Hi, we've got a new one. The water utilities want help in their meter workshops: lifting brass meters of up to 7 kg between wash trays and test benches, with people working right beside. They buy by tender, so every figure below gets checked on delivery. What they need is a collaborative six-axis robot arm with a two-finger gripper. We'd build 600 a year.

It has to lift 7 kg with the wrist centre 911 mm out from the axis it turns on, move at 500 mm/s out there, and swing through at least 300° to serve the benches round it. The gripper takes bodies up to 75 mm wide. If anyone is pushed with 150 N, by any part of the arm, it must stop. If the power goes, it must not drop. Benches get hosed down, so IP67. Complete with gripper and whatever it stands on, keep it under 65 kg and within a 350 x 300 mm patch of table, sockets included but not the plugs. The tables have M10 threads on a 238 mm square. The tool face is ISO 9409-1-31.5-4-M5, because they own other tools. Those tools also want 24 V, data and two switched air functions near the wrist; the shop air is 5 bar in 4 mm tube.

The controller sits in its own cabinet and isn't your job, but it gives you 200 V and 1,200 W in all. We're machine builders with a small assembly crew, so it has to go together with ordinary keys and drivers. If you need moulds, they must open in two halves without slides.

**Design reasoning**

**What the bench asks of the arm**

The payload weighs 69 N. With a 150 N push from above the tool flange sees 219 N, and I allow as much from the side. The load really hangs between the fingers, up to 217 mm beyond the wrist centre, so I size the joints there. Water, people and the 65 kg limit settle most of the rest: a closed arm, light links and no loose cables on the way up.

**Feeling a push on any part**

Motor current could reveal contact, but not near the shoulder. A 150 N push 100 mm from the shoulder axis gives 15 N m, while the drive there carries 150 N m and loses about a quarter in friction. Torque sensors in all six joints would lengthen each joint and still miss a push on the turret in line with its axis.

One force sensor under the whole arm feels a push from outside on any link, so the arm stands on a pedestal. The sensor is a steel wheel: its rim is bolted to the foot, its hub carries the robot, and four 10 x 14 mm spokes join them. Each spoke ends on a 2.5 mm leaf, so that it bends under any load. A 150 N push from above puts 37.5 N on each spoke: 37.5 x 14.5 / 327 = 1.7 MPa, or 8 microstrain. That is small, so the gauges are read as full bridges. There are two separate channels, which the controller compares.

At full reach with a push, about 310 N m tips the wheel. If two opposite spokes took it all, their roots would see about 170 MPa and their leaves 190 MPa, hence heat-treated 42CrMo4. The foot is grey iron, which expands nearly as steel does and so hardly strains the rim as it warms.

**Reach, and forks instead of side-by-side links**

The shoulder lies 50 mm forward of the turning axis, the upper arm is 440 mm, and the forearm 420 mm with a 35 mm rise: 50 + 440 + 421.5 = 911.5 mm.

Links set side by side fold easily, but would put the wrist about 115 mm out of the shoulder's plane, where 219 N twists the arm by 25 N m. I use forks at shoulder, elbow and wrist. A reducer's crossed roller bearing locates each joint on the left. A thin ball bearing on the right slides on its trunnion, so the two never fight. In each fork the drive lies on the left and the cables on the right.

**Six axes from three sizes of motor**

Strain wave reducers are short and leave room for hollow shafts. With estimated link masses, the needs are:

- J1 carries no weight. A side push at the flange asks 149 N m; the drive gives 137 rated and 333 peak.
- J2 holds 150 N m (74 payload, 10 gripper, 66 links) of 178 rated. A push at the flange makes it 291 of 333 peak.
- J3 holds 64 N m of 67 rated, and 139 of 157 peak with a push at the flange.
- J4 and J5 hold 16.5 N m of 22 and 18 rated. A full 150 N push at the fingers would ask 49, above their peaks of 43 and 37, and 160 at J3, so these joints may give way before the arm stops. That stays open: the controller must stop it by (37 - 16.5) / 0.217 = 94 N there, or these drives must grow.
- J6 sees only off-centre load: 3.4 N m for 7 kg at 50 mm, of 10 rated.

J1 and J2 each have a 600 W motor, J3 has 300 W, and the others 100 W. At 3,000 rpm the J2 motor gives 1.91 x 160 x 0.72 = 220 N m, so the reducer sets the rating.

The J2 motor could lie across the turret with a belt. The turret's hollow is 38 mm high and the motor 80 mm square, so the shoulder would rise by 40 mm or more. Instead motor and reducer lie on the shoulder axis, 126.5 mm long together, in the 143 mm barrel of the upper arm. J6 is direct too. J1, J3, J4 and J5 have toothed belts, which let the motors lie beside their joints. Motors and reducers are made to order to fit these lengths.

**A stop for an arm that turns almost once round**

Cables pass through J1, so it needs a hard stop. A fixed steel dog meets a steel slider in the turret. Both teeth span 8°, which leaves 344° between contacts and 340° in use. The slider lies between two acetal buffers of 7.5 x 9.53 mm, which crush at about 8 kN; the drive's peak presses only 333 / 0.066 = 5 kN. J2 has a dog and the same buffers. J3 and J5 have a hardened pin in a buffered groove. With the load's weight, though, J2 can press (333 + 150) / 0.0575 = 8.4 kN, J3 5.4 kN and J5 1.7 kN, while their buffers bear 8, 3.7 and 1.6 kN. All three need larger buffers, or less torque near their stops. J4 and J6 turn more than once round, so only the controller limits them, although cables pass through J4 too. J4 therefore still needs a trailing stop, or a safety-rated limit in the controller.

**Castings, covers and seals**

The links are hollow, with cavities wider than their mouths. Sand cores make these; a die's steel cores couldn't be drawn out. At 600 a year I take sand-cast A356, milled at its fits, with walls such as the upper arm's 5.5 mm. Each fork is bored in line from one side.

Side, elbow and wrist covers are moulded in PBT-GF30. Their walls lean and their screw notches open outward, so plain two-half moulds release them. Lids and motor plates are laser-cut steel; hubs, trunnions and cable tubes are turned; gaskets are die cut from 1.5 mm closed-cell foam and squeezed to 1 mm. Every moulded cover's screws stand outside the seal in blind threads. Lip seals and O-rings close the joints.

**Wires and air through the joints**

The harness climbs through the J1 reducer, the J2 and J3 trunnions, the J4 reducer and the J5 trunnion, and is clipped or tied on both sides of each. It has 445 mm free at J1 and 400 mm at J4, where the wires lie loose and twist singly. There the air hose runs apart from them, and it turns in rotary fittings. A block with two valves sits in the forearm beside a 12-pin tool socket. Each brake has its own supply pin, so one axis can be released while the others hold.

**Putting it together and getting back in**

The pedestal is built first. The base takes the J1 drive, then the turret goes on. The upper arm is lowered into its fork with the J2 drive inside, and hub and trunnion go in from the sides. Elbow, forearm and wrist follow, with the harness led through as each link goes on. Slotted motor plates tension the belts: those of J3, J4 and J5 under their covers, that of J1 from below, before the finished arm is bolted to the pedestal. A new J1 belt therefore means lifting the arm off. J2's buffers come out through the dog's slot. Those of J1 need the turret lifted off, and those of J3 and J5 the link taken out of its fork, which I accept because these stops are hit rarely.

**Check against the brief**

- 7 kg at 911 mm: to be confirmed. By calculation J3 has only 3 N m to spare and J5 1.5 N m, before the strips and the new gripper that are asked for below, so these and the links must be weighed, and a 7 kg meter must be gripped within 20 mm of its centre of mass.
- 500 mm/s at full reach: met; J1 at 120°/s gives 1.9 m/s.
- 300° swing: met, 340°.
- Bodies to 75 mm: met by the present gripper, 85 mm opening; its successor must open as wide. Grip on 7 kg: 2 x 235 N x 0.3 = 141 N against 69 N when dry; to be tested wet. With the 140 N that a pinched hand allows (below) it is only 84 N, so the pads must reach under the meter, each by less than (85 - 75) / 2 = 5 mm, or they won't pass the widest body.
- Stop at 150 N: to be tested with the controller for a push from outside. Missed for a hand pinched between two links or between the fingers, which close with up to 235 N: such forces cancel out before they reach the sensor. Soft pressure-sensitive strips, rated IP67, that stop the arm must line the faces that close on each other at shoulder, elbow and wrist; their wires need a third socket, as both are full. Away from these joints the controller must keep links, gripper and load 120 mm apart, room for an arm by ISO 13854. The gripper must be one that closes with 140 N at most, the limit for hands in ISO/TS 15066.
- No drop without power: every motor has a spring-applied brake and the gripper locks itself; holding at full load is to be tested.
- IP67: to be tested for the arm, missed at the gripper. Only a soft foam ring closes the gap over the sensor's rim, since a stiff seal would carry force past the spokes. The bought gripper has no stated sealing. Its successor must be rated IP67, and its weight and length checked against the 3 N m that J3 has to spare and J5's 1.5 N m.
- Under 65 kg: to be added up piece by piece and weighed. The planned 58.75 kg leaves 6.25 kg for the strips, their socket and a heavier gripper.
- 350 x 300 mm: met, 301 x 262 mm.
- M10 on 238 mm: met.
- ISO tool face: met. A dowel clocks the flange on the J6 reducer. One of 20 mm would stand 6 mm out of the face and bar every tool with a pin of its own, so it is 8 mm long and ends 6 mm below the face, which leaves the 5 mm hole free. The gripper's adapter has its own pin, which reaches 5 mm into that hole.
- 24 V, data, two air functions: met; the tool socket has 24 V 1 A and an RS-485 pair, and two 5/2 valves, fed by 4 mm tube, lie 194 mm behind the wrist centre.
- 1,200 W: met for steady lifting; J2 and J3 together at full speed take (150 x 2.09 + 64 x 2.62) / 0.72 = 670 W, and brakes and tool 67 W, which leaves 460 W for losses in motors and cabinet. The arm also needs 24, 9 and 5 V: can the cabinet give them? Acceleration peaks must be capped by the controller and tested, as the motors' ratings add up to 1,800 W.
- Ordinary keys and drivers: met for the screws, with one long bit for those of the forearm; dowels, bearings and seals also need a press. Does the crew have one, or must these parts come ready pressed? The stop pins of J3 and J5 and the dowels in J2's output can't, as they go in after the links are joined, so the crew needs a hand tool for them in any case. Glued gauges, welded earth studs and the soldered battery lead must come ready made.
- Two-half moulds: met; the castings too have draft, 1.5° from the parting, and sand cores instead of slides.

The gripper's cable hangs free over the wrist. With J5 near its ends and J6 far round it bends too sharply for a long life, so it is a wearing part, and the controller must narrow both ranges while it is on. A full-speed run into a stop costs a buffer and loads the castings to an estimated 120 MPa, still to be tested. A356 bears that only in temper T6 (165 MPa yield), which the model doesn't state yet.

The model that follows still has the 235 N gripper and its plain pads, and no strips or socket for them. Strips with their socket, gripper and pads must be in before it is released, since hands depend on them.

design.py (build123d, millimetres) builds the pieces and their assembly, and ends with product, the parts list, where each made piece names the folder of its shop programs. Its other words: bodies: what moves as one, the first standing still; joins: how the copies of a body hold; joints: a tree, each at 0 in the pose drawn; stops: copies that meet at the end of a range; loops: pins that close a linkage; couples: gears, screws, belts and cables; order: each copy with the way it comes from, and how far; show: about six seconds of the product at work; stands: false if it is held, hung or bolted down; mounted: what a wall, door or bench holds; yearly: how many are made in a year; spec: the ratings, loads, sizes and flows of such a product; drives: what moves each axis; tools: tool points with their payload; harnesses: wires and cables with their ends, holds and runs, cut to length. Part 1 of 5:

FILE: design.py
"""Six-axis collaborative arm: 7 kg at 911 mm, on a pedestal with a force sensor, with a two-finger gripper.

Each link has its own frame: x forward, y to the robot's left, z up, with the upper arm upright and the forearm level.
The drives lie on the left, the cables run on the right.
"""
import math
from bisect import bisect
from collections import defaultdict, namedtuple
from contextlib import contextmanager

from build123d import *


UP, DOWN, FORE, AFT, LEFT, RIGHT = (0, 0, 1), (0, 0, -1), (1, 0, 0), (-1, 0, 0), (0, 1, 0), (0, -1, 0)
SIDES = (1, -1)  # left, right

# ---------------------------------------------------------------- axes
SHOULDER_X, SHOULDER_Z, UPPER_ARM, ELBOW_RISE, FOREARM, WRIST = 50, 457, 440, 35, 420, 80
POSE = dict(J1=-15, J2=58, J3=5, J4=0, J5=28, J6=-53)
LIMITS = dict(J1=(-170, 170), J2=(-66, 100), J3=(-171, 46), J4=(-190, 190), J5=(-120, 120), J6=(-360, 360))

# ---------------------------------------------------------------- shop standards
DRAFT = math.tan(math.radians(1.5))
PITCH = {3: 0.5, 4: 0.7, 5: 0.8, 6: 1, 8: 1.25, 10: 1.5, 12: 1, 16: 1.5, 36: 1.5}  # fine from M12 on
CLEAR = {3: 3.4, 4: 4.5, 5: 5.5, 6: 6.6, 8: 9, 10: 11}
HEAD = {3: 5.5, 4: 7, 5: 8.5, 6: 10, 8: 13, 10: 16}
HEX_KEY = {3: 2.5, 4: 3, 5: 4, 6: 5, 8: 6, 10: 8}
WASHER_BORE, TOOTHED_T, BOLT_WASHER, EARTH_NUT = {3: 3.2, 4: 4.3, 5: 5.3}, 0.5, (10, 1), 3.2
LEAD_IN = 0.5
EDGE_BREAK = 0.4  # the cut edges that a hand meets are broken so much before painting
CAST_ROUND = 1.2  # the patterns round the base's flange and the foot's arches so much
SLIP, TIGHT = 0.04, 0.02  # on the diameter: the play of a pilot, and the interference of a thin bearing's seat (N6), which its C3 clearance takes up
DOWEL_GRIP = 0.02  # the hole that keeps an m6 dowel is reamed so much under size
DOWEL_SLOT = (0.02, 0.5)  # a dowel's slot is so much wider than the dowel, and so much longer at each end
UNIT_GAP = 0.3  # between the turning parts of a bought unit
GASKET, SEAM = 1.5, 1  # closed-cell foam, free and squeezed; sleeves or a recess set the squeeze
COVER_WALL, COVER_EAR, COVER_THREAD, LOBE, COLLAR, GASKET_WEB, HEAD_ROOM = 2.2, 2.5, 5.7, 5, 6, 3.1, 3.3
COVER_ROOT = 1.2  # the radius at the foot of a cover's raised part; behind it, it is one wall larger
SLEEVE = (3.9, 5.2)  # bore and outside of the brass sleeve round each cover screw, whose play takes up the moulding's scatter
NOSE_NOTCH = (3, 8.5)  # a flange goes round the lobe of a cover's nose screw: how far outside the screw its notch is centred, and the radius
CORD, CORD_GROOVE = 1.5, (2, 1.2)  # O-rings, and their groove's width and depth
MARK_W, MARK_DEEP = 2.2, 0.6  # the zero marks, two of which line up across each joint at 0 degrees
THIN_PLATE, PLATE, THICK_PLATE, HEAVY_PLATE = 1.9, 3.04, 4.76, 6.35
TENSION = 2  # a motor plate slides so far each way

# ---------------------------------------------------------------- drive units
Servo = namedtuple("Servo", "watts frame corner flange pcd screw pilot shaft reach stator brake cap cap_d grams")
BIG_SERVO = Servo(600, 80, 102, 8, 90, 5, 70, 14, 20, 42, 22, 16, 40, (1150, 380, 480, 70))
MID_SERVO = Servo(300, 60, 79, 6, 70, 4, 50, 14, 24, 58, 28, 16, 36, (760, 260, 330, 60))
SMALL_SERVO = Servo(100, 38, 48.4, 5, 42, 3, 30, 8, 11.5, 38, 24, 16, 34, (260, 70, 130, 30))
MOTOR_SOCKETS = {"power": ("Micro-Fit 2x3", -5.5, 10.3, 7.3), "encoder": ("JST GH 6", 6.5, 9.2, 4.6)}  # plug, place, width and height of the mouth
SHAFT_FLAT, MOTOR_SPIGOT = 1, 2.5
SHAFT_STEP, SHAFT_SHOULDER = 3, 3  # a shaft is so much thicker behind its shoulder, which stands so far before the motor's flange
TIE_POSTS = {BIG_SERVO: (25, (9.5, 27)), MID_SERVO: (30, (9, 23))}  # length and place of a post on the motor's rear, for the harness

# Strain wave units: flange (od, ft, pcd, n, screw), body and its depth behind the flange, output (outz, outd, opcd, on, om), the body's O-ring groove;
# the output ring's thickness and its rise out of the body, the diameter round its O-ring, and its two dowels (diameter, length, circle)
Reducer = namedtuple("Reducer", "size ratio torque od ft pcd n screw body depth outz outd opcd on om groove ring rise seal dowel grams")
J1_GEAR = Reducer(32, 100, 137, 147, 11, 132, 12, 5, 115, 32.5, 25, 97, 72, 12, 5, -5, 13, 3.5, 88, (5, 12, 72), (2750, 500, 550))
J2_GEAR = Reducer(32, 160, 178, 122, 9, 113, 12, 5, 104, 29.5, 17, 80, 57, 8, 8, -5, 13, 3.5, 72, (6, 16, 57), (1500, 560, 260))
J3_GEAR = Reducer(25, 100, 67, 88, 8, 80, 8, 4, 72, 6, 36, 58, 42, 8, 5, 13, 11, 3.5, 54, (6, 16, 42), (640, 270, 170))
J4_GEAR = Reducer(17, 80, 22, 84, 7, 74, 12, 3, 64, 28.5, 20, 54, 40, 12, 3, -5, 8.5, 3.5, 49, (3, 10, 40), (640, 100, 110))
J5_GEAR = Reducer(17, 100, 18, 69, 4, 62.5, 8, 3, 56, 2.2, 16.3, 44, 26, 6, 4, 6.4, 5.8, 0.5, 41, (4, 8, 31), (170, 90, 50))
J6_GEAR = Reducer(14, 80, 10, 62, 16, 55.5, 8, 3, 49, 10, 19, 44, 30, 4, 4, -4, 7, 2, None, None, (270, 100, 40))
Hollow = namedtuple("Hollow", "bore shaft end length pcd screw")
J1_HOLLOW, J4_HOLLOW = Hollow(36, 44, 54, 64.5, 45, 4), Hollow(19, 24, 32, 55.5, 25.5, 3)
BODY_GAP, TUBE_LIP = 0.5, 1.5  # a link turns so far clear of its reducer's body; the rest of the output's rise is its pilot
J5_SPIGOT = (12, 3.5)  # the flat J5 unit centres its link by a spigot instead
# A wave generator on a motor's shaft is held by an end screw, which goes in through a plugged hole in the output
END_SCREW, END_WEB, OUTPUT_PLUG = {BIG_SERVO: 4, MID_SERVO: 4, SMALL_SERVO: 3}, 2, {J2_GEAR: 10, J6_GEAR: 8}

# HTD profiles (ISO 13050, H5M and H3M): a groove's round floor is `width` across, its flanks open by GROOVE_LEAN degrees and run into a radius at the tip
Tooth = namedtuple("Tooth", "pitch line back depth width tip belt face rim")
HTD5, HTD3 = Tooth(5, 0.57, 1.1, 2.16, 3.12, 0.5, 9, 10.6, 1.2), Tooth(3, 0.38, 0.8, 1.28, 1.82, 0.3, 6, 6.9, 0.8)
PINION, WHEEL, GROOVE_LEAN = 24, 40, 7
Belt = namedtuple("Belt", "tooth teeth driven")
J1_BELT, J3_BELT, J4_BELT, J5_BELT = Belt(HTD5, 55, WHEEL), Belt(HTD5, 91, PINION), Belt(HTD3, 62, WHEEL), Belt(HTD3, 152, WHEEL)
PULLEY_COLLAR, PULLEY_PILOT = 4.3, 3
# A pulley with a D-bore is clamped on its shaft's shoulder by an end screw and washer, which stay clear of the shaft's tip. By bore: screw, washer, its thickness
PULLEY_CLAMP, TIP_GAP = {14: (4, 20, 1.2), 8: (3, 12, 0.8)}, 0.3

# End stops. At J3 and J5 a hardened pin (diameter, length) in one link, at a radius and a way from the axis, runs in a groove so deep
# in the next, and meets a buffer in either end. At J1 the pin keys a steel dog to the reducer's flange, and the dog's tooth runs in the groove
OVERRUN, STOP_PLAY = 2, 0.5  # degrees beyond the limits, and room round what runs in a groove
J5_OVERRUN = 1  # so that the wrist is at rest before the gripper's adapter meets the forearm
Stop = namedtuple("Stop", "d length r way deep beyond", defaults=(OVERRUN,))
STOPS = dict(J1=Stop(6, 24, 66, FORE, 8.5), J3=Stop(6, 28, 41, DOWN, 6), J5=Stop(4, 12, 32, AFT, 4, J5_OVERRUN))
# J1 and J2 run out against acetal buffers, which crush at about 8 kN, take 40 J in 5 mm, and are changed after a hit.
BUFFER_R, BUFFER_LONG, BUFFER_W, BUFFER_T, BUFFER_GROOVE = 61.5, 16, 7.5, 9.53, 9
# Those of J3 and J5 are as wide as the pin, and lie flush under the cheek. Each is pressed on an ISO 8740 grooved pin
# (diameter, length, over its ridges), with so much play round its root.
BUFFER_PINS, ROOT_PLAY = dict(J3=(3, 10, 3.2), J5=(2, 8, 2.15)), 0.1
TOOTH_HALF = (180 - LIMITS["J1"][1] - OVERRUN) / 2  # the J1 dog and the slider that it strikes share the degrees that J1 does not turn
DOG_W, DOG_STEPS = 10, [(20, 0, 5), (10, 5, 10), (TOOTH_HALF, 10, 17)]  # half angle and heights of sole, shoulder and tooth
SLIDER_W, SLIDER_HALF, SLIDER_ROOM, SLIDER_TOOTH = 8.4, 12, 11.5, 7
EAR_HALF, EAR_TRAVEL, EAR_ROOM = 13.5, 5, 2  # the slider hangs by two ears on the buffers' tips; degrees, and the height of their pocket
J2_STOP_R, J2_STOP_TURN, J2_STOP_HALF, J2_STOP_DEEP = 57.5, 120, 9, 11  # degrees down from forward, and half of those that its tongue takes
J2_STOP_SPIGOT, J2_STOP_SCREW, J2_STOP_T = [(0, -6.5, 5.5), (0, 6.5, 5.5)], 19.5, 6

# Support side of a fork: bearing (bore, od, width) with its inner face at y, seal land, pilot and flange of the trunnion, its cable way
Support = namedtuple("Support", "bore od width y land pilot flange thick pcd n screw way")
J2_SUPPORT = Support(80, 100, 10, 57, 85, 88, 107, 6, 98, 6, 4, 71)
J3_SUPPORT = Support(60, 78, 10, 49.5, 65, 72, 88, 8, 80, 4, 4, 51)
J5_SUPPORT = Support(35, 44, 5, 25.5, 37.5, 56, 69, 4, 62.5, 4, 3, 29)
FACE_SEAL, J5_CABLE_SLOT = (47, 55, 2.5), (14, 3)  # at J5 the seal lies round the bearing, in a groove (inside, outside, depth); the slot's width and depth
FORK_RELIEF, FORK_STOCK = 0.5, 2  # a fork's raw inner faces lie so far behind its two machined pads, which are cast so much higher
SEAL_WIDTH, HUB_SCREWS, HUB_DOWEL, HUB_WEB = 4, 12, 5, 11
FLOAT = (0.02, 0.4)  # the reducer locates a joint, so the bearing opposite slides on its trunnion: play, and room at the shoulder

# ---------------------------------------------------------------- pedestal
MOUNT_SIZE, MOUNT_T, MOUNT_HOLES = 262, 15, 119
FOOT_X, FOOT_Y, FOOT_CORNER, FOOT_TOP, FOOT_CONE = 124.5, 117.5, 32, 44, (158, 22)
FOOT_BOLT, FOOT_SEAT, FOOT_ARCH = (103, 96, 19), 26, (48, 24, 20, 12)  # bolts: x, y, stagger; arches: place, half width, height, depth
WELL_D, WELL_FLOOR, WIRE_WAY_Z = 150, 10, 20
SENSOR_D, SENSOR_RIM, SENSOR_PCD = 204, 36, 178
HUB_D, HUB_ROOT, HUB_Z, HUB_PCD, SPOKE_Z, SPOKE_W, WINDOW_R, SENSOR_BORE = 84, 86, 40, 58, (18, 32), 10, 4, 160
LEAF_X, LEAF_T, LEAF_HALF, LEAF_SLOT = 66, 2.5, 26, 5.5  # the leaf across each spoke's end, and the slot behind it
RIM_RING, RIM_GROOVE = (192, 3), (4, 2.3)  # the O-ring under the sensor's rim, and its groove's width and depth
GAUGE, GAUGE_R, CHANNELS = (7, 6, 0.4), 51.5, "AB"
BOARD_D, BOARD_T, BOARD_Z, BOARD_PCD = 136, 1.6, 15, 122
GAUGE_SOCKET, HOST_SOCKET = (54, 24), (-47, 0)  # on the board
BOX_DEEP, BOX_HALF, BOX_Z, BOX_SCREW_Y = 43, 21, (6, 34), 16
VENT_AT, VENT_SHANK = 9, 5  # the sensor breathes through the box, so that no change of air pressure is read as a force
TOP_Z, PEDESTAL = 82, 127
TOP_BRIM, TOP_ROWS = 13, [(117.5, 20), (100, 14)]  # half width and corner at the brim and at the top
TOP_WELL, TOP_FLOOR = (84, 48), 18  # half width and corner
TOP_TONGUE, BASE_GASKET_W, SENSOR_SEAL = (-112, 59), 5, (4.5, 3)  # under the J1 motor: end, half width; the seal's width and thickness

# ---------------------------------------------------------------- base (z from its foot)
BASE_H, BASE_D, BASE_FOOT, BASE_FOOT_T, BASE_BOLTS, BASE_WALL = 169, (173, 162), 95, 12, 78, 6
BASE_SEAT = BASE_FOOT_T - 1.5
REAR_X, REAR_TOP, REAR_FLOOR, MOTOR_WAY = -126, 155, (-99, 6), 47  # the floor begins behind the motor's way in
REAR_BOX = [(-40, -60, 10), (-40, 60, 10), (-136, 42, 10), (-136, -42, 10)]
PANEL_Z, PANEL_HALF, PANEL_RIM, PANEL_GASKET_W = (18, 150), 49, 13, 3.6
PANEL_SOCKETS, PANEL_AIR, PANEL_EARTH = [(-12, 56), (-12, 106)], (24, 40), (24, 100)  # y, z
BATTERY_Y, BATTERY_HALF, BATTERY_Z, BATTERY_FLOOR, BATTERY_ROOM = 87, 41, (24, 138), 68, (33, 40, 122)
J1_SEAT, J1_DECK, J1_LEDGE = 150, 16, 92.5
J1_SEAL = (149, 155, 4)  # inside, outside and depth of the lip seal in the base's top, which keeps water off the reducer's flange
J1_PLATE_SCREWS = [(x, s * 49) for x in (12, 32) for s in SIDES]  # from the motor's axis
BASE_CLIP, BASE_EARTH = (5, -66, 30), (-14, -66, 30)
CLIP_LEDGE = 6.5  # their ledge is tapped through, and so thin that it freezes with the wall

# ---------------------------------------------------------------- turret (z from its skirt)
TURRET_Z = PEDESTAL + BASE_H + 1
J2_Z = SHOULDER_Z - TURRET_Z
# z, rear, front, half width, corner radius
TURRET_ROWS = [(-4, -82, 82, 80, 78), (22, -76, 78, 89, 66), (45, -67, 72, 98, 46), (70, -57, 68, 100, 28), (100, -46, 89, 100, 14),
               (130, -36, 115, 100, 8), (160, -26, 124, 100, 8), (235, 2, 130, 100, 8)]
TURRET_ROOM = [(15, -69, 70, 76, 62), (34, -63, 60, 85, 50), (53, -50, 48, 88, 36)]
SADDLE = [(-100, 32), (-53, 62), (53, 62), (100, -6), (135, -6)]  # x, height of the fork's floor
SHOULDER_R, SHOULDER_GAP, SHOULDER_FLOOR, SHOULDER_SEAT, SHOULDER_PAD = 66, 73, 84, 96, 130
GUSSET = (11, (61, 9, 16), (63, 50, 43), (51, 82, 78))  # radius, foot, middle and head of the rib that runs up the front into each cheek
LID_D, LID_Z, LID_PCD, LID_HOLE, LID_RECESS, TUBE_SEAT = 104, 59.5, 96, 84, 91, 50
LUGS, LUG_Z, LUG_Y, LUG_D = (45, -40), 18, 93, 22.5  # each seats the 20 mm collar of a DIN 580 M8 eyebolt

# ---------------------------------------------------------------- upper arm (from J2)
# z, rear, front, half width, corner radius, bevel deep, bevel wide
ARM_ROWS = [(-10, -62, 62, 69, 5, 3, 6), (20, -65, 62, 69, 6, 4, 7), (45, -67, 55, 69, 12, 11, 17), (75, -69.5, 48, 69, 18, 19, 27), (140, -72, 41, 69, 20, 22, 30),
            (185, -71, 38, 72, 20, 21, 31), (225, -68, 37.5, 92, 16, 14, 44), (265, -65, 39.5, 93, 9, 4, 38), (320, -61.5, 44, 94, 6, 4, 16),
            (440, -54, 54, 94, 4, 3, 6), (500, -54, 56, 94, 4, 3, 6)]
ARM_ROOM = [(25, -50, 44, 63, 14, 16, 26), (70, -63, 42, 63.5, 15, 19, 27), (140, -66.5, 35.5, 63.5, 15, 20, 27), (185, -65.5, 32.5, 66, 15, 20, 28),
            (230, -62, 31, 72, 12, 12, 28), (312, -56.5, 36, 72, 8, 6, 12)]
ARM_SCOOP = [(230, 39, 30), (270, 33.5, 52), (334, 25, 63)]  # z, floor, half width: the hollow into which the forearm folds
BARREL_R, BARREL_HALF, BARREL_ROOM = 67, 71.5, (60, -53, 41)
J2_SEAT = 55
CHEEK_R, FORK_Z, ELBOW_GAP, ARM_FLOOR, ARM_SEAT, ELBOW_PAD = 50, 318, 65, 80, 88, 96
J3_WINDOW = (34, 32, 7)  # half length, half width and corner of the milled way for the motor
J3_PLATE_SCREWS = [(44, 10), (44, -10), (-39, 0)]  # from the motor's axis; a driver reaches the first two between the taut belt's runs
ARM_TAPS, FRONT_TAPS = [(-15, 100), (-15, 170)], [(27, -54, 115), (27, -54, 190)]  # for the user's equipment, on the right and on the front bevel
TAP_BOSS = 9.5  # it keeps a side thread blind, and is so slim that it freezes with the wall

# ---------------------------------------------------------------- elbow casing (from J3)
# x, bottom, top, half width, corner radius
ELBOW_ROWS = [(-52, -40, 50, 60, 12), (-22, -58, 79, 61, 12), (2, -63, 83, 61, 12), (30, -57, 83, 61, 12), (58, -40, 83, 58, 13), (98, -10, 82, 47, 15)]
ELBOW_ROOM = [(-54, -33, 41, 53, 8), (-22, -51, 71, 55, 8), (2, -57, 77, 55, 8), (30, -51, 77, 55, 8), (54, -36, 77, 53, 9), (72, -22, 76, 48, 10)]
ELBOW_REAR, ELBOW_NOSE, ELBOW_HALF = -48, 94, 64
ELBOW_FLANK, FLANK_HALF = [(2, 0, 44), (40, 10, 24), (34, 42, 29), (-16, 52, 17)], 62  # the raised flat on each side, with a step toward the nose
ELBOW_WEB, J4_SEAT, J4_LEDGE = 44, 83, 35.5
J4_PLATE_SCREWS = [(x, s * 28) for x in (7, -8) for s in SIDES]  # from the motor's axis
ELBOW_CLIP, ELBOW_EARTH = (-45, -43, 22), (-45, 43, 22)

# ---------------------------------------------------------------- forearm (x from J3, on the J4 axis)
FORE_ROWS = [(90, -47, 47, 46.5, 15), (125, -46, 46, 46.5, 13), (180, -45.5, 45.5, 46.5, 11), (300, -44, 44, 46.5, 11),
             (420, -42.5, 42.5, 46.5, 11), (470, -42, 42, 46.5, 11)]
FORE_ROOM = [(111, -40, 40, 40, 10), (150, -40, 40, 40, 9), (184, -39, 35, 28, 6), (334, -38, 35, 28, 6)]
FORE_REAR, FORE_STEP, FORE_FORK, FORE_END_R = 95, 178, 340, 43
WRIST_GAP, FORE_FLOOR, FORE_SEAT, FORE_SIDE, FORE_BULGE, WRIST_PAD = 31.5, 36, 40, 46.5, 53.5, 78
FORE_WEB, FORE_TUBE_SEAT, FORE_ACCESS, FORE_WINDOW = 109, 30, 50, (190, 322, 31)
J5_WINDOW = (23, 21, 5)  # half length, half width and corner of the milled way for the motor
J5_PLATE_SCREWS = [(x, s * 6) for x in (29, -29) for s in SIDES]  # from the motor's axis; a driver reaches the first two between the taut belt's runs
FORE_CLIPS, CHEEK_CLIP, FORE_EARTH = [(199, 29, -13), (284, 29, -14)], (346, -FORE_FLOOR, 9), (284, 29, 4)
TOOL_SOCKET = (292, 0, 53)
COIL_CLIP, COIL_TURN = Vector(326, -12, 42), 50  # the clip behind the tool cable's coil, and its angle to the forearm
VALVE_AT, VALVE_PLATE, VALVE_BODY, VALVE_SCREWS, VALVE_PORTS = (226, 8, 41), (86, 28, 3.5), (60, 18, 20), 38, (-21, -7, 7, 21)
VALVE_SOCKET_Z, VALVE_AIR_Z = -10.5, -16.5

# ---------------------------------------------------------------- wrist (from its centre) and tool
WRIST_R, WRIST_HALF, WRIST_REAR, WRIST_NOSE, WRIST_WEB = 38, 30.5, -40, 52, 20.3
FLANGE_PCD, FLANGE_PILOT, FLANGE_RECESS, FLANGE_PIN = 31.5, 40, 20, 5  # ISO 9409-1-31.5-4-M5
FLANGE_PIN_ROOM, FLANGE_DOWEL = 6, (4, 8)  # depth of the hole for a tool's own pin; the dowel below it, which clocks the flange on the reducer
FLANGE_T = WRIST - WRIST_NOSE - J6_GEAR.outz
ADAPTER_D, ADAPTER_T, ADAPTER_SKIRT, GRIPPER_BASE = 78, 10, 3, 20
GRIPPER_SPIGOT, GRIPPER_PIN = (18, 3), (-28, 0)  # the spigot centres the gripper, and the pin lets it on one way only
GRIPPER_SCREWS = [(x * 14, y * 26) for x in SIDES for y in SIDES]
OUTER_PIVOT, INNER_PIVOT, LINK, LEVER, PAD_SET = (30, 35), (13, 54), 50, 15, 8
GRIPPER_OUTLET, GRIPPER_BOOT, COIL_R, COIL_LEAN = 42.5, (8, 14), 32, (25, 43)
STROKE, GRIP, LEVER_LEVEL = 85, 30, 21  # widest and present opening; the links' angle at which their levers lie level

# ---------------------------------------------------------------- covers: circles round foot and top, height, edge radius, screws, width of the rim under them
Cover = namedtuple("Cover", "foot top height edge screws rim sole", defaults=(0,))  # a leaning wall widens to a sole on its gasket
SHOULDER_TAIL, ARM_TAIL = (-52, 0, -80), (-13, 0, -175)
SHOULDER_COVER = Cover([(0, 0, 64.5), (95, 0, 36)], [(0, 0, 53), (72, 0, 32)], 117.5 - SHOULDER_SEAT - SEAM, 13,
                       [(-42, 42), (-42, -42), (45, 48), (45, -48), (125.5, 0)], 6.5, 3.5)
ARM_COVER = Cover([(0, 0, 49), (175, 0, 45)], [(0, 0, 40), (170, 0, 37)], 113.5 - ARM_SEAT - SEAM, 12,
                  [(-44, 0), (70, 42), (70, -42), (175, 39.5), (175, -39.5)], 4.5, 3.5)
FORE_COVER = Cover([(0, 0, 40), (236, -37.5, 5.5), (236, 37.5, 5.5)], [(0, 0, 38.5), (236, -36.5, 5), (236, 36.5, 5)], FORE_SIDE - FORE_SEAT - SEAM, 3.5,
                   [(-35.5, 0),
                    *[(x, s * y) for x, y in ((22, 35.5), (123, 37), (234, 37.5)) for s in SIDES]], 4.5)
BULGE = Cover([(0, 0, 30), (184, 0, 30)], [(0, 0, 24), (184, 0, 24)], FORE_BULGE - FORE_SEAT - SEAM, 3.5, [], 0)
ELBOW_COVER = Cover([(39, -46, 13), (39, 46, 13), (-28, 46, 13), (-28, -46, 13)], [(10, -37, 12), (10, 37, 12), (-8, 37, 12), (-8, -37, 12)],
                    75 + ELBOW_REAR - SEAM, 8,
                    [(u, s * 54) for u in (36, -25) for s in SIDES], 6)
WRIST_COVER = Cover([(22, -21, 8.5), (22, 21, 8.5), (-22, 21, 8.5), (-22, -21, 8.5)], [(17, -18, 8.5), (17, 18, 8.5), (-17, 18, 8.5), (-17, -18, 8.5)], 20.6, 7,
                    [(26, 0), (-26, 0)], 6)


# ---------------------------------------------------------------- outlines and lofts

def side(y):
    """The plane of a link's side view (x, z) at y."""
    return Plane.XZ.offset(-y)


def across_z(z):
    return Plane.XY.offset(z)


def across_x(x):
    """The plane of a section (z, y) at x."""
    return Plane((x, 0, 0), x_dir=UP, z_dir=FORE)


def rounded(corners):
    """A closed outline through corners (u, v, radius)."""
    points, ends, edges = [Vector(u, v) for u, v, _ in corners], [], []
    for k, (point, (_, _, r)) in enumerate(zip(points, corners)):
        a, b = (points[k - 1] - point).normalized(), (points[(k + 1) % len(points)] - point).normalized()
        half = math.acos(a.dot(b)) / 2
        crest = point + (a + b).normalized() * (r / math.sin(half) - r) if r else point
        ends.append((point + a * (r / math.tan(half)), crest, point + b * (r / math.tan(half))))
    for k, (_, _, r) in enumerate(corners):
        edges += [Edge.make_three_point_arc(*ends[k])] if r else []
        edges.append(Edge.make_line(ends[k][2], ends[(k + 1) % len(ends)][0]))
    return Wire(edges)


def oblong(u0, u1, v0, v1, r):
    return rounded([(u1, v0, r), (u1, v1, r), (u0, v1, r), (u0, v0, r)])


def hull(circles, inset=0.0):
    """The outline that a band takes round circles (u, v, radius), given anticlockwise."""
    ways, edges = [], []
    for (u, v, r), (u2, v2, r2) in zip(circles, circles[1:] + circles[:1]):
        ways.append(math.atan2(v2 - v, u2 - u) - math.acos((r - r2) / math.hypot(u2 - u, v2 - v)))

    def on(k, way):
        u, v, r = circles[k % len(circles)]
        return Vector(u + (r - inset) * math.cos(way), v + (r - inset) * math.sin(way))

    for k, way in enumerate(ways):
        middle = ways[k - 1] + (way - ways[k - 1]) % math.tau / 2
        edges += [Edge.make_three_point_arc(on(k, ways[k - 1]), on(k, middle), on(k, way)), Edge.make_line(on(k, way), on(k + 1, way))]
    return Wire(edges)


def corners(u0, u1, v0, v1, r):
    """The four circles of a rounded rectangle."""
    return [(u1 - r, v0 + r, r), (u1 - r, v1 - r, r), (u0 + r, v1 - r, r), (u0 + r, v0 + r, r)]


def outline(circles, inset=0.0):
    if len(circles) > 1:
        return hull(circles, inset)
    u, v, r = circles[0]
    return Wire.make_circle(r - inset, Plane((u, v, 0)))


def sector(r, width, start, end):
    """A piece of a ring about the origin, between two angles."""
    outer, inner = ([Vector(r + s * width / 2, 0).rotate(Axis.Z, turn) for turn in (start, (start + end) / 2, end)[::s]] for s in SIDES)
    return Wire([Edge.make_three_point_arc(*outer), Edge.make_line(outer[2], inner[0]), Edge.make_three_point_arc(*inner), Edge.make_line(inner[2], outer[0])])


def arc_slot(r, width, half):
    """A curved slot about the origin, whose round ends are centred so many degrees to each side of x."""
    return Wire([Edge.make_three_point_arc(*[Vector(r, 0).rotate(Axis.Z, turn) for turn in (-half, 0, half)])]).offset_2d(width / 2)


def section(u0, u1, half, r, bevel_u=0, bevel_v=0):
    """A link's section: u0 to u1 deep, 2 x half wide, with draft to both sides of the parting and rounded or bevelled corners."""
    lean = (half - bevel_v) * DRAFT
    if bevel_u:
        upper = [(u1 - lean, half - bevel_v, r), (u1 - lean - bevel_u, half, r), (u0 + lean + bevel_u, half, r), (u0 + lean, half - bevel_v, r)]
    else:
        upper = [(u1 - lean, half, r), (u0 + lean, half, r)]
    return rounded([(u1, 0, 0), *upper, (u0, 0, 0), *[(u, -v, r) for u, v, r in upper[::-1]]])


def even(rows, step=5):
    """Rows at even steps, on curves that pass through the given ones and never overshoot them."""
    rates = [[(v - u) / (b[0] - a[0]) for u, v in zip(a, b)] for a, b in zip(rows, rows[1:])]
    slopes = [rates[0], *([2 * p * q / (p + q) if p * q > 0 else 0 for p, q in zip(a, b)] for a, b in zip(rates, rates[1:])), rates[-1]]
    length, out = rows[-1][0] - rows[0][0], []
    count = min(round(length / step), 50)
    for i in range(count + 1):
        at = rows[0][0] + length * i / count
        k = min(bisect([r[0] for r in rows], at), len(rates)) - 1
        h = rows[k + 1][0] - rows[k][0]
        t = (at - rows[k][0]) / h
        out.append([(1 + 2 * t) * (1 - t) ** 2 * a + t * (1 - t) ** 2 * h * p + t * t * (3 - 2 * t) * b + t * t * (t - 1) * h * q
                    for a, b, p, q in zip(rows[k], rows[k + 1], slopes[k], slopes[k + 1])])
    return out


def flowing(rows, across):
    """A smooth body through rows (place, then the sizes of its section)."""
    return Solid.make_loft([across(at) * section(*sizes) for at, *sizes in even(rows)])


def slab(circles, half, edge=0):
    """A side view drawn out to both sides of the parting, with draft and rounded edges."""
    body = Solid.make_loft([side(y) * outline(circles, abs(y) * DRAFT) for y in (-half, 0, half)], ruled=True)
    return body.fillet(edge, [e for e in body.edges() if abs(e.center().Y) > half - 0.01]) if edge else body


def tapered(circles, plane, start, end):
    """An outline drawn from start to end, narrowing by the draft."""
    return Solid.make_loft([plane(start) * outline(circles), plane(end) * outline(circles, abs(end - start) * DRAFT)], ruled=True)


def flat_at(body, z):
    return body.faces().filter_by(Axis.Z).filter_by_position(Axis.Z, z - 0.1, z + 0.1)[0]


def peg(d, start, end):
    """A round boss or core of diameter d at start, narrowing toward end."""
    way = Vector(end) - Vector(start)
    return Solid.make_cone(d / 2, d / 2 - way.length * DRAFT, way.length, Plane(start, z_dir=way))


def block(x0, x1, y0, y1, z0, z1):
    return Solid.make_box(x1 - x0, y1 - y0, z1 - z0, Plane((x0, y0, z0)))


def pad(x0, x1, y0, y1, z0, z1):
    """A ledge or boss inside a casting, with rounded edges."""
    body = block(x0, x1, min(y0, y1), max(y0, y1), z0, z1)
    return body.fillet(2, body.edges())


def crown(foot, top, height, edge, wall=0.0, below=0.0):
    """A cover's outside, from its foot to its rounded top; with a wall, the room inside it."""
    lean = max(math.hypot(a[0] - b[0], a[1] - b[1]) + a[2] - b[2] for a, b in zip(foot[:1], top[:1])) / height

    def level(z):
        circles = [tuple(p + (q - p) * z / height for p, q in zip(a, b)) for a, b in zip(foot, top)]
        return across_z(z) * outline(circles, wall * math.hypot(1, lean))

    body = Solid.make_loft([level(-below), level(height - wall)], ruled=True)
    return body.fillet(edge - wall, body.faces().sort_by(Axis.Z)[-1].edges())


def octagon(x, y, corner, r):
    return rounded([(x, corner - y, r), (x, y - corner, r), (x - corner, y, r), (corner - x, y, r),
                    (-x, y - corner, r), (-x, corner - y, r), (corner - x, -y, r), (x - corner, -y, r)])


def turned(profile):
    """A profile (radius, z) revolved about z."""
    return Solid.revolve(Face(Wire.make_polygon([(r, 0, z) for r, z in profile])), 360, Axis.Z)


def barrel(r, half, seam):
    """A joint's barrel about y, with draft to both ends."""
    return Plane((0, 0, 0), x_dir=seam, z_dir=LEFT) * turned([(0, -half), (r - half * DRAFT, -half), (r, 0), (r - half * DRAFT, half), (0, half)])


def rod(d, z0, z1, x=0, y=0):
    return Solid.make_cylinder(d / 2, z1 - z0, Plane((x, y, z0)))


def opening(cover, lobe=LOBE):
    """What lies inside the rim under a cover, with a lobe round each screw."""
    with BuildSketch() as inside:
        add(Face(hull(cover.foot, cover.rim)))
        for spot in cover.screws:
            add(Face(hull(notch(cover, spot, lobe))), mode=Mode.SUBTRACT)
    return inside.faces().sort_by(SortBy.AREA)[-1].outer_wire().offset_2d(-3.4).offset_2d(3.4)


def notch(cover, spot, r):
    """Two circles that lead from a screw out over the nearest edge of its cover."""
    edge = hull(cover.foot).distance_to_with_closest_points(Vector(spot))[1]
    far = Vector(spot) + (edge - Vector(spot)).normalized() * 14
    return [(*spot, r), (far.X, far.Y, r)]


# ---------------------------------------------------------------- machined features

# kind: drill, tap, ream, csk, bore (a fit, with a lead-in), sink (a milled clearance), plunge (one too deep for an end mill),
# back (faced from behind, through a hole); cored: the hole that is there before
Holes = namedtuple("Holes", "kind d depth out points cored", defaults=(0,))
Pocket = namedtuple("Pocket", "rim depth out islands", defaults=((),))


class DowelSlot(Pocket):
    """A pocket whose two flanks fit a dowel."""


def frame(point, out, x=None):
    """The frame at a point whose z looks out of the face."""
    return Plane(Vector(point), x_dir=x or (UP if out[0] else FORE), z_dir=out).location


def spots(place, points):
    return [(place * Pos(*point)).position for point in points]


def ring(centre, out, pcd, n, start=None):
    turns = [math.radians((180 / n if start is None else start) + 360 * k / n) for k in range(n)]
    return spots(frame(centre, out), [(pcd / 2 * math.cos(t), pcd / 2 * math.sin(t)) for t in turns])


def tap_drill(holes):
    """Diameter and depth of the hole that is drilled for a thread."""
    return round(holes.d - PITCH[holes.d] + 0.01, 1), holes.depth + 2 * PITCH[holes.d]


def cutter(holes):
    r, depth = holes.d / 2, holes.depth
    wall = [(r, 0), (r, -depth)]
    if holes.kind == "tap":
        d, deep = tap_drill(holes)
        wall += [(d / 2, -depth), (d / 2, -deep)]
    elif holes.kind == "ream":
        wall += [(r - 0.1, -depth), (r - 0.1, -depth - 0.6)]
    elif holes.kind == "bore":
        wall = [(r + LEAD_IN, 0), (r, -LEAD_IN), (r, -depth)]
    elif holes.kind == "csk":
        wall = [(r, 0), (r - depth, -depth)]
    return turned([(0, 0), *wall, (0, wall[-1][1])])


def machine(cuts):
    """Takes holes and pockets out of the part that is being built."""
    for cut in cuts:
        if isinstance(cut, Pocket):
            add(Solid.extrude(Face(cut.rim, list(cut.islands)), Vector(cut.out) * -cut.depth), mode=Mode.SUBTRACT, clean=False)
        else:
            with Locations(*[frame(point, cut.out) for point in cut.points]):
                add(cutter(cut), mode=Mode.SUBTRACT, clean=False)


def casting(outside, cores, cuts):
    with BuildPart() as piece:
        add(outside)
        for core in cores:
            add(core, mode=Mode.SUBTRACT, clean=False)
        machine(cuts.values())
    return piece.part


def pitch_r(tooth, teeth):
    return teeth * tooth.pitch / math.tau


def centres(belt):
    """The distance of the two pulleys at which the belt is taut."""
    r1, r2, c = pitch_r(belt.tooth, PINION), pitch_r(belt.tooth, belt.driven), belt.teeth * belt.tooth.pitch / 2
    for _ in range(20):
        a = math.asin((r2 - r1) / c)
        c = (belt.teeth * belt.tooth.pitch - r1 * (math.pi - 2 * a) - r2 * (math.pi + 2 * a)) / (2 * math.cos(a))
    return c


def dowel_spots(gear, centre, out):
    return ring(centre, out, gear.dowel[2], 2, 0)


def dowel_slot(d, depth, out, spot, toward):
    """It points at the pilot or round hole that locates the piece, so that its dowel only clocks it, whatever their distance."""
    play, more = DOWEL_SLOT
    return DowelSlot(frame(spot, out, tuple(Vector(toward) - Vector(spot))) * hull([(s * more, 0, (d + play) / 2) for s in SIDES]), depth, out)


def dowel_pair(name, d, depth, out, points):
    """A round hole for the first of two dowels, and a slot for the second."""
    first, second = points
    return {f"{name} hole": Holes("ream", d, depth, out, [first]), f"{name} slot": dowel_slot(d, depth, out, second, first)}


def output_slots(gear, centre, out, depth):
    """The pilot centres a reducer's output, so both of its dowels lie in radial slots."""
    return {f"output dowel slot {k + 1}": dowel_slot(gear.dowel[0], depth, out, spot, centre) for k, spot in enumerate(dowel_spots(gear, centre, out))}


def output_seat(gear, face, out, sunk, web, cored=0, room=2):
    """Clearance, pilot, bolt holes and dowel slots for a reducer's output, which lies `sunk` behind the face."""
    face, way, pilot = Vector(face), Vector(out), gear.rise - BODY_GAP
    seat = face - way * sunk
    return {"reducer clearance": Holes("sink", gear.body + room, sunk - pilot, out, [face], cored),
            "output pilot": Holes("bore", gear.outd, pilot, out, [seat + way * pilot], cored) if pilot else Holes("bore", J5_SPIGOT[0], web + 1, out, [seat]),
            "output bolts": Holes("drill", CLEAR[gear.om], web + 2.5, out, ring(seat, out, gear.opcd, gear.on)),
            **output_slots(gear, seat, out, web + 2.5)}


def ring_groove(centre, out, inside, outside, depth):
    place = frame(centre, out)
    return Pocket(place * Wire.make_circle(outside / 2), depth, out, [place * Wire.make_circle(inside / 2)])


def face_groove(seat, z):
    """For an O-ring of this outside diameter, in a face that looks up."""
    wide, deep = CORD_GROOVE
    return ring_groove((0, 0, z), UP, seat - deep - wide, seat - deep + wide, deep)


def stop_spot(axis):
    return Vector(STOPS[axis].way).normalized() * STOPS[axis].r


def stop_hole(axis, centre, out, depth):
    return Holes("ream", STOPS[axis].d - DOWEL_GRIP, depth, out, [Vector(centre) + stop_spot(axis)])


# A groove with a buffer in each end: a frame on the axis whose x points to its middle, and the degrees from there to each buffer's face
Track = namedtuple("Track", "place out r half deep")


def track_end(track):
    return track.half + math.degrees((BUFFER_LONG + 0.1) / track.r)


def buffer_seats(track):
    return [track.place * Rot(0, 0, s * track_end(track)) * Pos(track.r, 0, -track.deep) for s in SIDES]


def buffer_groove(track):
    return {"buffer groove": Pocket(track.place * arc_slot(track.r, BUFFER_GROOVE, track_end(track)), track.deep, track.out),
            "buffer screws": Holes("tap", 3, 8.5, track.out, [seat.position for seat in buffer_seats(track)])}


def pin_track(axis, half):
    """The arc that the stop pin sweeps in the left face of the moving link."""
    (low, high), stop = LIMITS[axis], STOPS[axis]
    return Track(frame((0, half, 0), LEFT, stop.way) * Rot(0, 0, -(low + high) / 2), LEFT, stop.r,
                 (high - low) / 2 + stop.beyond + math.degrees(stop.d / 2 / stop.r), stop.deep)


def pin_groove(axis, track):
    d, length, _ = BUFFER_PINS[axis]
    return {"stop groove": Pocket(track.place * arc_slot(track.r, STOPS[axis].d + 2 * STOP_PLAY, track_end(track)), track.deep, track.out),
            "buffer pins": Holes("drill", d, length / 2, track.out, [seat.position for seat in buffer_seats(track)])}


def zero_mark(start, way, length, out, depth, width=MARK_W):
    """A groove whose floor runs from start along the way."""
    return Pocket(frame(Vector(start) + Vector(out) * depth, out, way) * hull([(width / 2, 0, width / 2), (length, 0, width / 2)]), depth, out)


def cheek_mark(start, way, depth):
    """A flute across the edge of a right cheek."""
    return zero_mark(start, way, 5, RIGHT, depth, 7)


def fork_pads(axis, gap, d):
    """What the fork's core leaves standing round the axis, to be machined."""
    return [peg(d, (axis[0], s * (gap + 2 * FORK_RELIEF), axis[1]), (axis[0], s * (gap - FORK_STOCK), axis[1])) for s in SIDES]


def fork_faces(axis, gap, d, bore):
    return {f"{name} fork face": Holes("back", d + 2, FORK_STOCK + 1, (0, s, 0), [(axis[0], s * gap, axis[1])], bore) for name, s in zip(("left", "right"), SIDES)}


def tube_seat(d, face, out, web):
    return {"tube lip": Holes("sink", d + 2 * TUBE_LIP, TUBE_LIP, out, [face], d - 8),
            "tube seat": Holes("bore", d, web - TUBE_LIP + 2.5, out, [Vector(face) - Vector(out) * TUBE_LIP], d - 8)}


def cheek(cover, seat, floor, axis, tail, s):
    """The pocket under a side cover, and the blind threads for its screws."""
    out, name = (0, s, 0), "left" if s > 0 else "right"
    place = frame((axis[0], s * seat, axis[1]), out, tail)
    return {f"{name} pocket": Pocket(place * opening(cover), seat - floor, out),
            f"{name} cover screws": Holes("tap", 3, COVER_THREAD, out, spots(place, cover.screws))}


def motor_window(size, stock=0):
    long, wide, r = size
    return corners(stock - long, long - stock, stock - wide, wide - stock, r)


def gasket_recess(place, mouth, out, width=GASKET_WEB):
    """The step round an opening in which its gasket lies, so that the lid is screwed down on metal."""
    return Pocket(place * hull(mouth, -width - 0.2), SEAM, out)


def trunnion_seat(support, centre, wall, thread):
    return {"trunnion pilot": Holes("bore", support.pilot, wall + FORK_STOCK + 0.5, RIGHT, [centre], support.pilot - 8),
            "trunnion screws": Holes("tap", support.screw, thread, RIGHT, ring(centre, RIGHT, support.pcd, support.n))}


def bearing_seat(support, half, shoulder):
    return {"bearing seat": Holes("bore", support.od - TIGHT, half - support.y, RIGHT, [(0, -half, 0)], support.od - 14),
            "bearing shoulder": Holes("sink", support.od - 5, shoulder, RIGHT, [(0, -support.y, 0)], support.od - 14)}


# ---------------------------------------------------------------- pedestal

FOOT_BOLTS = [(sx * (FOOT_BOLT[0] - dx), sy * (FOOT_BOLT[1] - dy)) for sx in SIDES for sy in SIDES for dx, dy in ((0, FOOT_BOLT[2]), (FOOT_BOLT[2], 0))]
MOUNT_CUTS = {
    "foot bolts": Holes("tap", 10, MOUNT_T + 3, UP, spots(Pos(), FOOT_BOLTS)),
    "table bolts": Holes("drill", CLEAR[10], MOUNT_T + 1, UP, [(x * MOUNT_HOLES, y * MOUNT_HOLES, 0) for x in SIDES for y in SIDES])}
MOUNT_OUTLINE = oblong(-MOUNT_SIZE / 2, MOUNT_SIZE / 2, -MOUNT_SIZE / 2, MOUNT_SIZE / 2, 5)


def make_mounting_plate():
    with BuildPart() as plate:
        extrude(Face(MOUNT_OUTLINE), MOUNT_T, DOWN)
        chamfer(plate.faces().filter_by(Axis.Z).edges(), EDGE_BREAK)
        machine(MOUNT_CUTS.values())
    return plate.part


def bolt_seat(first, second):
    """The seat of a corner's two bolts, open toward the corner."""
    sx, sy = (math.copysign(1, v) for v in first)
    circles = [(*first, 11), (first[0] + 22 * sx, first[1] + 8 * sy, 11), (second[0] + 8 * sx, second[1] + 22 * sy, 11), (*second, 11)]
    return hull(circles[::int(sx * sy)])


FOOT_CUTS = {
    **{f"bolt seat {k + 1}": Pocket(across_z(FOOT_TOP) * bolt_seat(*FOOT_BOLTS[2 * k:2 * k + 2]), FOOT_TOP - FOOT_SEAT, UP) for k in range(4)},
    "bolt holes": Holes("drill", CLEAR[10], FOOT_TOP, DOWN, spots(Pos(), FOOT_BOLTS)),
    "sensor screws": Holes("tap", 8, 16, UP, ring((0, 0, FOOT_TOP), UP, SENSOR_PCD, 8)),
    **dowel_pair("sensor dowel", 6, 10, UP, ring((0, 0, FOOT_TOP), UP, SENSOR_PCD, 2)),
    "O-ring groove": ring_groove((0, 0, FOOT_TOP), UP, sum(RIM_RING) - RIM_GROOVE[0], sum(RIM_RING) + RIM_GROOVE[0], RIM_GROOVE[1]),
    "board seats": Holes("sink", 14, 3, UP, ring((0, 0, BOARD_Z + 3), UP, BOARD_PCD, 4, 0)),
    "board screws": Holes("tap", 3, 7.5, UP, ring((0, 0, BOARD_Z), UP, BOARD_PCD, 4, 0)),
    "box seat": Pocket(frame((-FOOT_X - 2.5, 0, 0), AFT) * oblong(BOX_Z[0] - 2, BOX_Z[1] + 16, -BOX_HALF - 2, BOX_HALF + 2, 5), 4, AFT),
    "wire way": Holes("drill", 12, FOOT_X - WELL_D / 2 + 1, AFT, [(1.5 - FOOT_X, 0, WIRE_WAY_Z)]),
    "box screws": Holes("tap", 4, 10, AFT, [(1.5 - FOOT_X, s * BOX_SCREW_Y, WIRE_WAY_Z) for s in SIDES])}


def foot_outside(stock=0):
    place, half, high, deep = FOOT_ARCH
    levels = [(z, abs(z - FOOT_CONE[1]) * DRAFT) for z in (-stock, FOOT_CONE[1], FOOT_TOP + stock)]
    with BuildPart() as foot:
        loft([Face(across_z(z) * octagon(FOOT_X - lean, FOOT_Y - lean, FOOT_CORNER, 14)) for z, lean in levels], ruled=True)
        slope = (FOOT_CONE[0] - SENSOR_D / 2) / (FOOT_TOP - FOOT_CONE[1])
        add(turned([(0, -5), (FOOT_CONE[0] + 2, -5), (FOOT_CONE[0] + 2, FOOT_CONE[1]), (SENSOR_D / 2 + 2 - 5 * slope, FOOT_TOP + 5), (0, FOOT_TOP + 5)]),
            mode=Mode.INTERSECT)
        # arches in the four sides, where a lever or a sling gets under the foot
        arch = Solid.make_loft([across_z(z) * oblong(-deep + z / 8, deep, -w, w, 4) for z, w in ((-4, half + 1), (high * 0.6, half * 0.8), (high, half * 0.4))])
        with Locations(*[Rot(0, 0, turn) * Pos(FOOT_Y if turn % 180 else FOOT_X, s * place) for turn in (0, 90, 180, 270) for s in SIDES]):
            add(arch, mode=Mode.SUBTRACT)
        fillet([edge for edge in foot.edges(Select.NEW) if edge.center().Z > 1], CAST_ROUND)
    return foot.part


def foot_cores():
    with BuildPart() as well:
        add(turned([(0, WELL_FLOOR), (WELL_D / 2 - 1, WELL_FLOOR), (WELL_D / 2, FOOT_TOP), (WELL_D / 2 - 1, FOOT_TOP + 35), (0, FOOT_TOP + 35)]))
        fillet(well.faces().sort_by(Axis.Z)[0].edges(), 5)
        add([peg(9, point, point + (0, 0, BOARD_Z - WELL_FLOOR + 3)) for point in ring((0, 0, WELL_FLOOR - 1), UP, BOARD_PCD, 4, 0)], mode=Mode.SUBTRACT)
    return [well.part]


def make_pedestal_foot():
    return casting(foot_outside(), foot_cores(), FOOT_CUTS)


def sensor_window():
    with BuildSketch() as window:
        Circle(SENSOR_BORE / 2 - 1)
        Circle(HUB_ROOT / 2 + 1, mode=Mode.SUBTRACT)
        with Locations((SPOKE_W / 2, SPOKE_W / 2)):
            Rectangle(LEAF_X - SPOKE_W / 2, LEAF_X - SPOKE_W / 2, align=Align.MIN, mode=Mode.INTERSECT)
        fillet(window.vertices(), WINDOW_R)
    return window.wire()


SENSOR_SLOT = hull([(LEAF_X + LEAF_T + LEAF_SLOT / 2, s * LEAF_HALF, LEAF_SLOT / 2) for s in SIDES])
SENSOR_CUTS = {
    **{f"{name} {k + 1}": Pocket(Pos(0, 0, SPOKE_Z[1]) * Rot(0, 0, 90 * k) * rim, SPOKE_Z[1] - SPOKE_Z[0] + 0.5, UP)
       for name, rim in (("slot", SENSOR_SLOT), ("window", sensor_window())) for k in range(4)},
    "rim counterbores": Holes("sink", 15, 9, UP, ring((0, 0, SENSOR_RIM), UP, SENSOR_PCD, 8)),
    "rim screws": Holes("drill", CLEAR[8], SENSOR_RIM - 8.5, UP, ring((0, 0, SENSOR_RIM - 9), UP, SENSOR_PCD, 8)),
    "rim dowels": Holes("ream", 6 - DOWEL_GRIP, SENSOR_RIM + 0.5, DOWN, ring((0, 0, 0), DOWN, SENSOR_PCD, 2)),
    "hub screws": Holes("tap", 10, HUB_Z - SPOKE_Z[0] + 3, UP, ring((0, 0, HUB_Z), UP, HUB_PCD, 6)),
    "hub dowel": Holes("ream", 6 - DOWEL_GRIP, 8, UP, [(HUB_PCD / 2, 0, HUB_Z)])}

def make_sensor_body():
    """A spoked wheel: the rim stands on the foot and the hub carries the robot. Each spoke ends on a leaf that gives along it, so every load bends the spokes."""
    with BuildPart() as wheel:
        add(turned([(0, SPOKE_Z[0]), (SENSOR_BORE / 2, SPOKE_Z[0]), (SENSOR_BORE / 2, 0), (SENSOR_D / 2, 0),
                    (SENSOR_D / 2, SENSOR_RIM), (SENSOR_BORE / 2, SENSOR_RIM), (SENSOR_BORE / 2, SPOKE_Z[1]), (HUB_ROOT / 2, SPOKE_Z[1]),
                    (HUB_ROOT / 2, SENSOR_RIM), ((HUB_D - SLIP) / 2, SENSOR_RIM), ((HUB_D - SLIP) / 2, HUB_Z), (0, HUB_Z)]))
        machine(SENSOR_CUTS.values())
    return wheel.part


TOP_H = PEDESTAL - TOP_Z
HUB_TOP = FOOT_TOP + HUB_Z - TOP_Z
BASE_BOLT_SPOTS = [(x * BASE_BOLTS, y * BASE_BOLTS) for x in SIDES for y in SIDES]
BASE_DOWELS = [(87, 62), (-62, -87)]  # outside the seals, and so that the base goes on one way only


def base_mouth(more):
    """A line so far outside the top plate's well and the opening in the base's underside."""
    half, flat, tail, wide = TOP_WELL[0] + more, TOP_WELL[0] - TOP_WELL[1] + 0.4 * more, REAR_FLOOR[0] - more, MOTOR_WAY + more
    left = [(half, flat, 20), (flat, half, 20), (-flat, half, 20), (wide - half - flat, wide, 3), (tail, wide, 6 + more)]
    return rounded(left + [(x, -y, r) for x, y, r in left[::-1]])


TOP_CUTS = {
    "gasket recess": Pocket(across_z(TOP_H) * base_mouth(BASE_GASKET_W + 1.3), SEAM, UP),
    "hub pilot": Holes("bore", HUB_D, HUB_TOP, DOWN, [(0, 0, 0)]),
    "hub dowel slot": dowel_slot(6, 9, DOWN, (HUB_PCD / 2, 0, HUB_TOP), (0, 0, HUB_TOP)),
    "screw seat": Holes("sink", HUB_D, 3, UP, [(0, 0, TOP_FLOOR + 3)]),
    "hub screws": Holes("drill", CLEAR[10], TOP_FLOOR - HUB_TOP + 0.5, UP, ring((0, 0, TOP_FLOOR), UP, HUB_PCD, 6)),
    "base bolts": Holes("tap", 10, 22, UP, spots(Pos(0, 0, TOP_H), BASE_BOLT_SPOTS)),
    "base dowels": Holes("ream", 6 - DOWEL_GRIP, TOP_H + 1, UP, spots(Pos(0, 0, TOP_H), BASE_DOWELS))}


def top_outside(stock=0):
    (brim, corner), (top, top_corner) = TOP_ROWS
    levels = [(-stock, brim - (TOP_BRIM + stock) * DRAFT, corner), (TOP_BRIM, brim, corner),
              (TOP_H, top, top_corner)] + [(TOP_H + stock, top - 0.5, top_corner)] * bool(stock)
    with BuildPart() as plate:
        loft([Face(across_z(z) * octagon(half, half, cut, 12)) for z, half, cut in levels], ruled=True)
        add(turned([(SENSOR_D / 2, -5), (SENSOR_D / 2 + 2, 0), (160, TOP_BRIM - 2), (160, -5)]), mode=Mode.SUBTRACT)  # the brim rises toward its corners
        add(tapered(corners(TOP_TONGUE[0], -60, -TOP_TONGUE[1], TOP_TONGUE[1], 14), across_z, TOP_BRIM, TOP_H + stock))
        well = Solid.make_loft([across_z(z) * octagon(TOP_WELL[0] - lean, TOP_WELL[0] - lean, TOP_WELL[1], 20)
                                for z, lean in ((TOP_FLOOR + 2, 1), (TOP_H + 5, 0))], ruled=True)
        add(well.fillet(8, well.faces().sort_by(Axis.Z)[0].edges()), mode=Mode.SUBTRACT)
    return plate.part


def make_sensor_top_plate():
    return casting(top_outside(), [], TOP_CUTS)


BOX_OUTLINE = oblong(BOX_Z[0] - WIRE_WAY_Z, BOX_Z[1] - WIRE_WAY_Z, -BOX_HALF, BOX_HALF, 4)
BOX_ROOM = corners(-9.5, 9.5, -9.5, 9.5, 5)
BOX_CUTS = {
    "room": Pocket(hull(BOX_ROOM), BOX_DEEP - 9, DOWN),
    "gasket recess": gasket_recess(Pos(), BOX_ROOM, DOWN),
    "socket thread": Holes("tap", 16, 12, UP, [(0, 0, BOX_DEEP)]),
    "counterbores": Holes("sink", 8, BOX_DEEP - 22, UP, [(0, s * BOX_SCREW_Y, BOX_DEEP) for s in SIDES]),
    "screws": Holes("drill", CLEAR[4], 22.5, DOWN, [(0, s * BOX_SCREW_Y, 0) for s in SIDES]),
    "vent": Holes("tap", 6, 7, FORE, [(BOX_Z[1] - WIRE_WAY_Z, 0, VENT_AT)])}


def make_sensor_box():
    with BuildPart() as box:
        extrude(Face(BOX_OUTLINE), BOX_DEEP, UP)
        machine(BOX_CUTS.values())
    return box.part


def make_sensor_board():
    with BuildPart() as board:
        with BuildSketch():
            Circle(BOARD_D / 2)
            with PolarLocations(BOARD_PCD / 2, 4):
                Circle(1.6, mode=Mode.SUBTRACT)
        extrude(amount=BOARD_T)
    return board.part


# ---------------------------------------------------------------- base

J1_MOTOR = frame((-centres(J1_BELT), 0, J1_LEDGE - HEAVY_PLATE), UP)
PANEL = frame((REAR_X, 0, 0), AFT)
PANEL_OUTLINE = oblong(*PANEL_Z, -PANEL_HALF, PANEL_HALF, 6)
PANEL_OPENING = corners(PANEL_Z[0] + PANEL_RIM, PANEL_Z[1] - PANEL_RIM - 4, PANEL_RIM - PANEL_HALF, PANEL_HALF - PANEL_RIM, 8)
PANEL_SCREWS = [(z, s * (PANEL_HALF - 5.5)) for z in (PANEL_Z[0] + 6, sum(PANEL_Z) / 2, PANEL_Z[1] - 6) for s in SIDES]
HATCH = frame((0, BATTERY_Y, 0), LEFT, UP)
HATCH_OUTLINE = oblong(*BATTERY_Z, 2 - BATTERY_HALF, BATTERY_HALF - 2, 6)
HATCH_OPENING = corners(*BATTERY_ROOM[1:], -BATTERY_ROOM[0], BATTERY_ROOM[0], 5)
HATCH_SCREWS = [(z, s * (BATTERY_HALF - 10)) for z in (BATTERY_Z[0] + 8, BATTERY_Z[1] - 8) for s in SIDES]
HOLDER = frame((0, BATTERY_FLOOR, sum(BATTERY_ROOM[1:]) / 2), LEFT, UP)
HOLDER_SCREWS = [(s * 34, 0) for s in SIDES]
HOLDER_WAY = (-35, -20)
BASE_CUTS = {
    "bolt seats": Holes("sink", 21, 3, UP, spots(Pos(0, 0, BASE_SEAT + 3), BASE_BOLT_SPOTS)),
    "bolt holes": Holes("drill", CLEAR[10], BASE_FOOT_T, DOWN, spots(Pos(), BASE_BOLT_SPOTS)),
    **dowel_pair("dowel", 6, BASE_FOOT_T + 1, DOWN, spots(Pos(), BASE_DOWELS)),
    "flange recess": Holes("sink", J1_GEAR.od + 2, BASE_H - J1_SEAT, UP, [(0, 0, BASE_H)], J1_GEAR.body - 8),
    "seal seat": Holes("bore", *J1_SEAL[1:], UP, [(0, 0, BASE_H)], J1_SEAL[0]),
    "reducer bore": Holes("bore", J1_GEAR.body, J1_DECK + 0.5, UP, [(0, 0, J1_SEAT)], J1_GEAR.body - 8),
    "reducer screws": Holes("tap", J1_GEAR.screw, 10.5, UP, ring((0, 0, J1_SEAT), UP, J1_GEAR.pcd, J1_GEAR.n)),
    "stop pin": stop_hole("J1", (0, 0, J1_SEAT), UP, 8),
    "zero mark": zero_mark((MARK_DEEP - BASE_D[1] / 2, 0, BASE_H - 3.5), AFT, 3, UP, 3.5),
    "motor ledges": Pocket(across_z(J1_LEDGE - 3) * oblong(-58, -8, -56, 56, 10), 3, DOWN),
    "motor plate screws": Holes("tap", 4, 9, DOWN, spots(J1_MOTOR * Pos(0, 0, HEAVY_PLATE), J1_PLATE_SCREWS)),
    "clip and earth seat": Pocket(across_z(BASE_CLIP[2] - 3) * hull([(*BASE_EARTH[:2], 10), (*BASE_CLIP[:2], 10)]), 3, DOWN),
    "clip screw": Holes("tap", 4, 9, DOWN, [BASE_CLIP]),
    "earth screw": Holes("tap", 4, 9, DOWN, [BASE_EARTH]),
    "panel gasket recess": gasket_recess(PANEL, PANEL_OPENING, AFT, PANEL_GASKET_W),
    "panel screws": Holes("tap", 4, 8.2, AFT, spots(PANEL, PANEL_SCREWS)),
    "hatch face": Pocket(HATCH * Pos(0, 0, 7) * oblong(BASE_FOOT_T + 0.02, BATTERY_Z[1] + 14, -BATTERY_HALF - 14, BATTERY_HALF + 14, 10), 7, LEFT),
    "battery room": Pocket(HATCH * hull(HATCH_OPENING), BATTERY_Y - BATTERY_FLOOR, LEFT),
    "battery gasket recess": gasket_recess(HATCH, HATCH_OPENING, LEFT),
    "hatch screws": Holes("tap", 3, 7.5, LEFT, spots(HATCH, HATCH_SCREWS)),
    "holder screws": Holes("tap", 3, 7, LEFT, spots(HOLDER, HOLDER_SCREWS)),
    "battery lead": Holes("drill", 9, 8, LEFT, spots(HOLDER, [HOLDER_WAY]))}
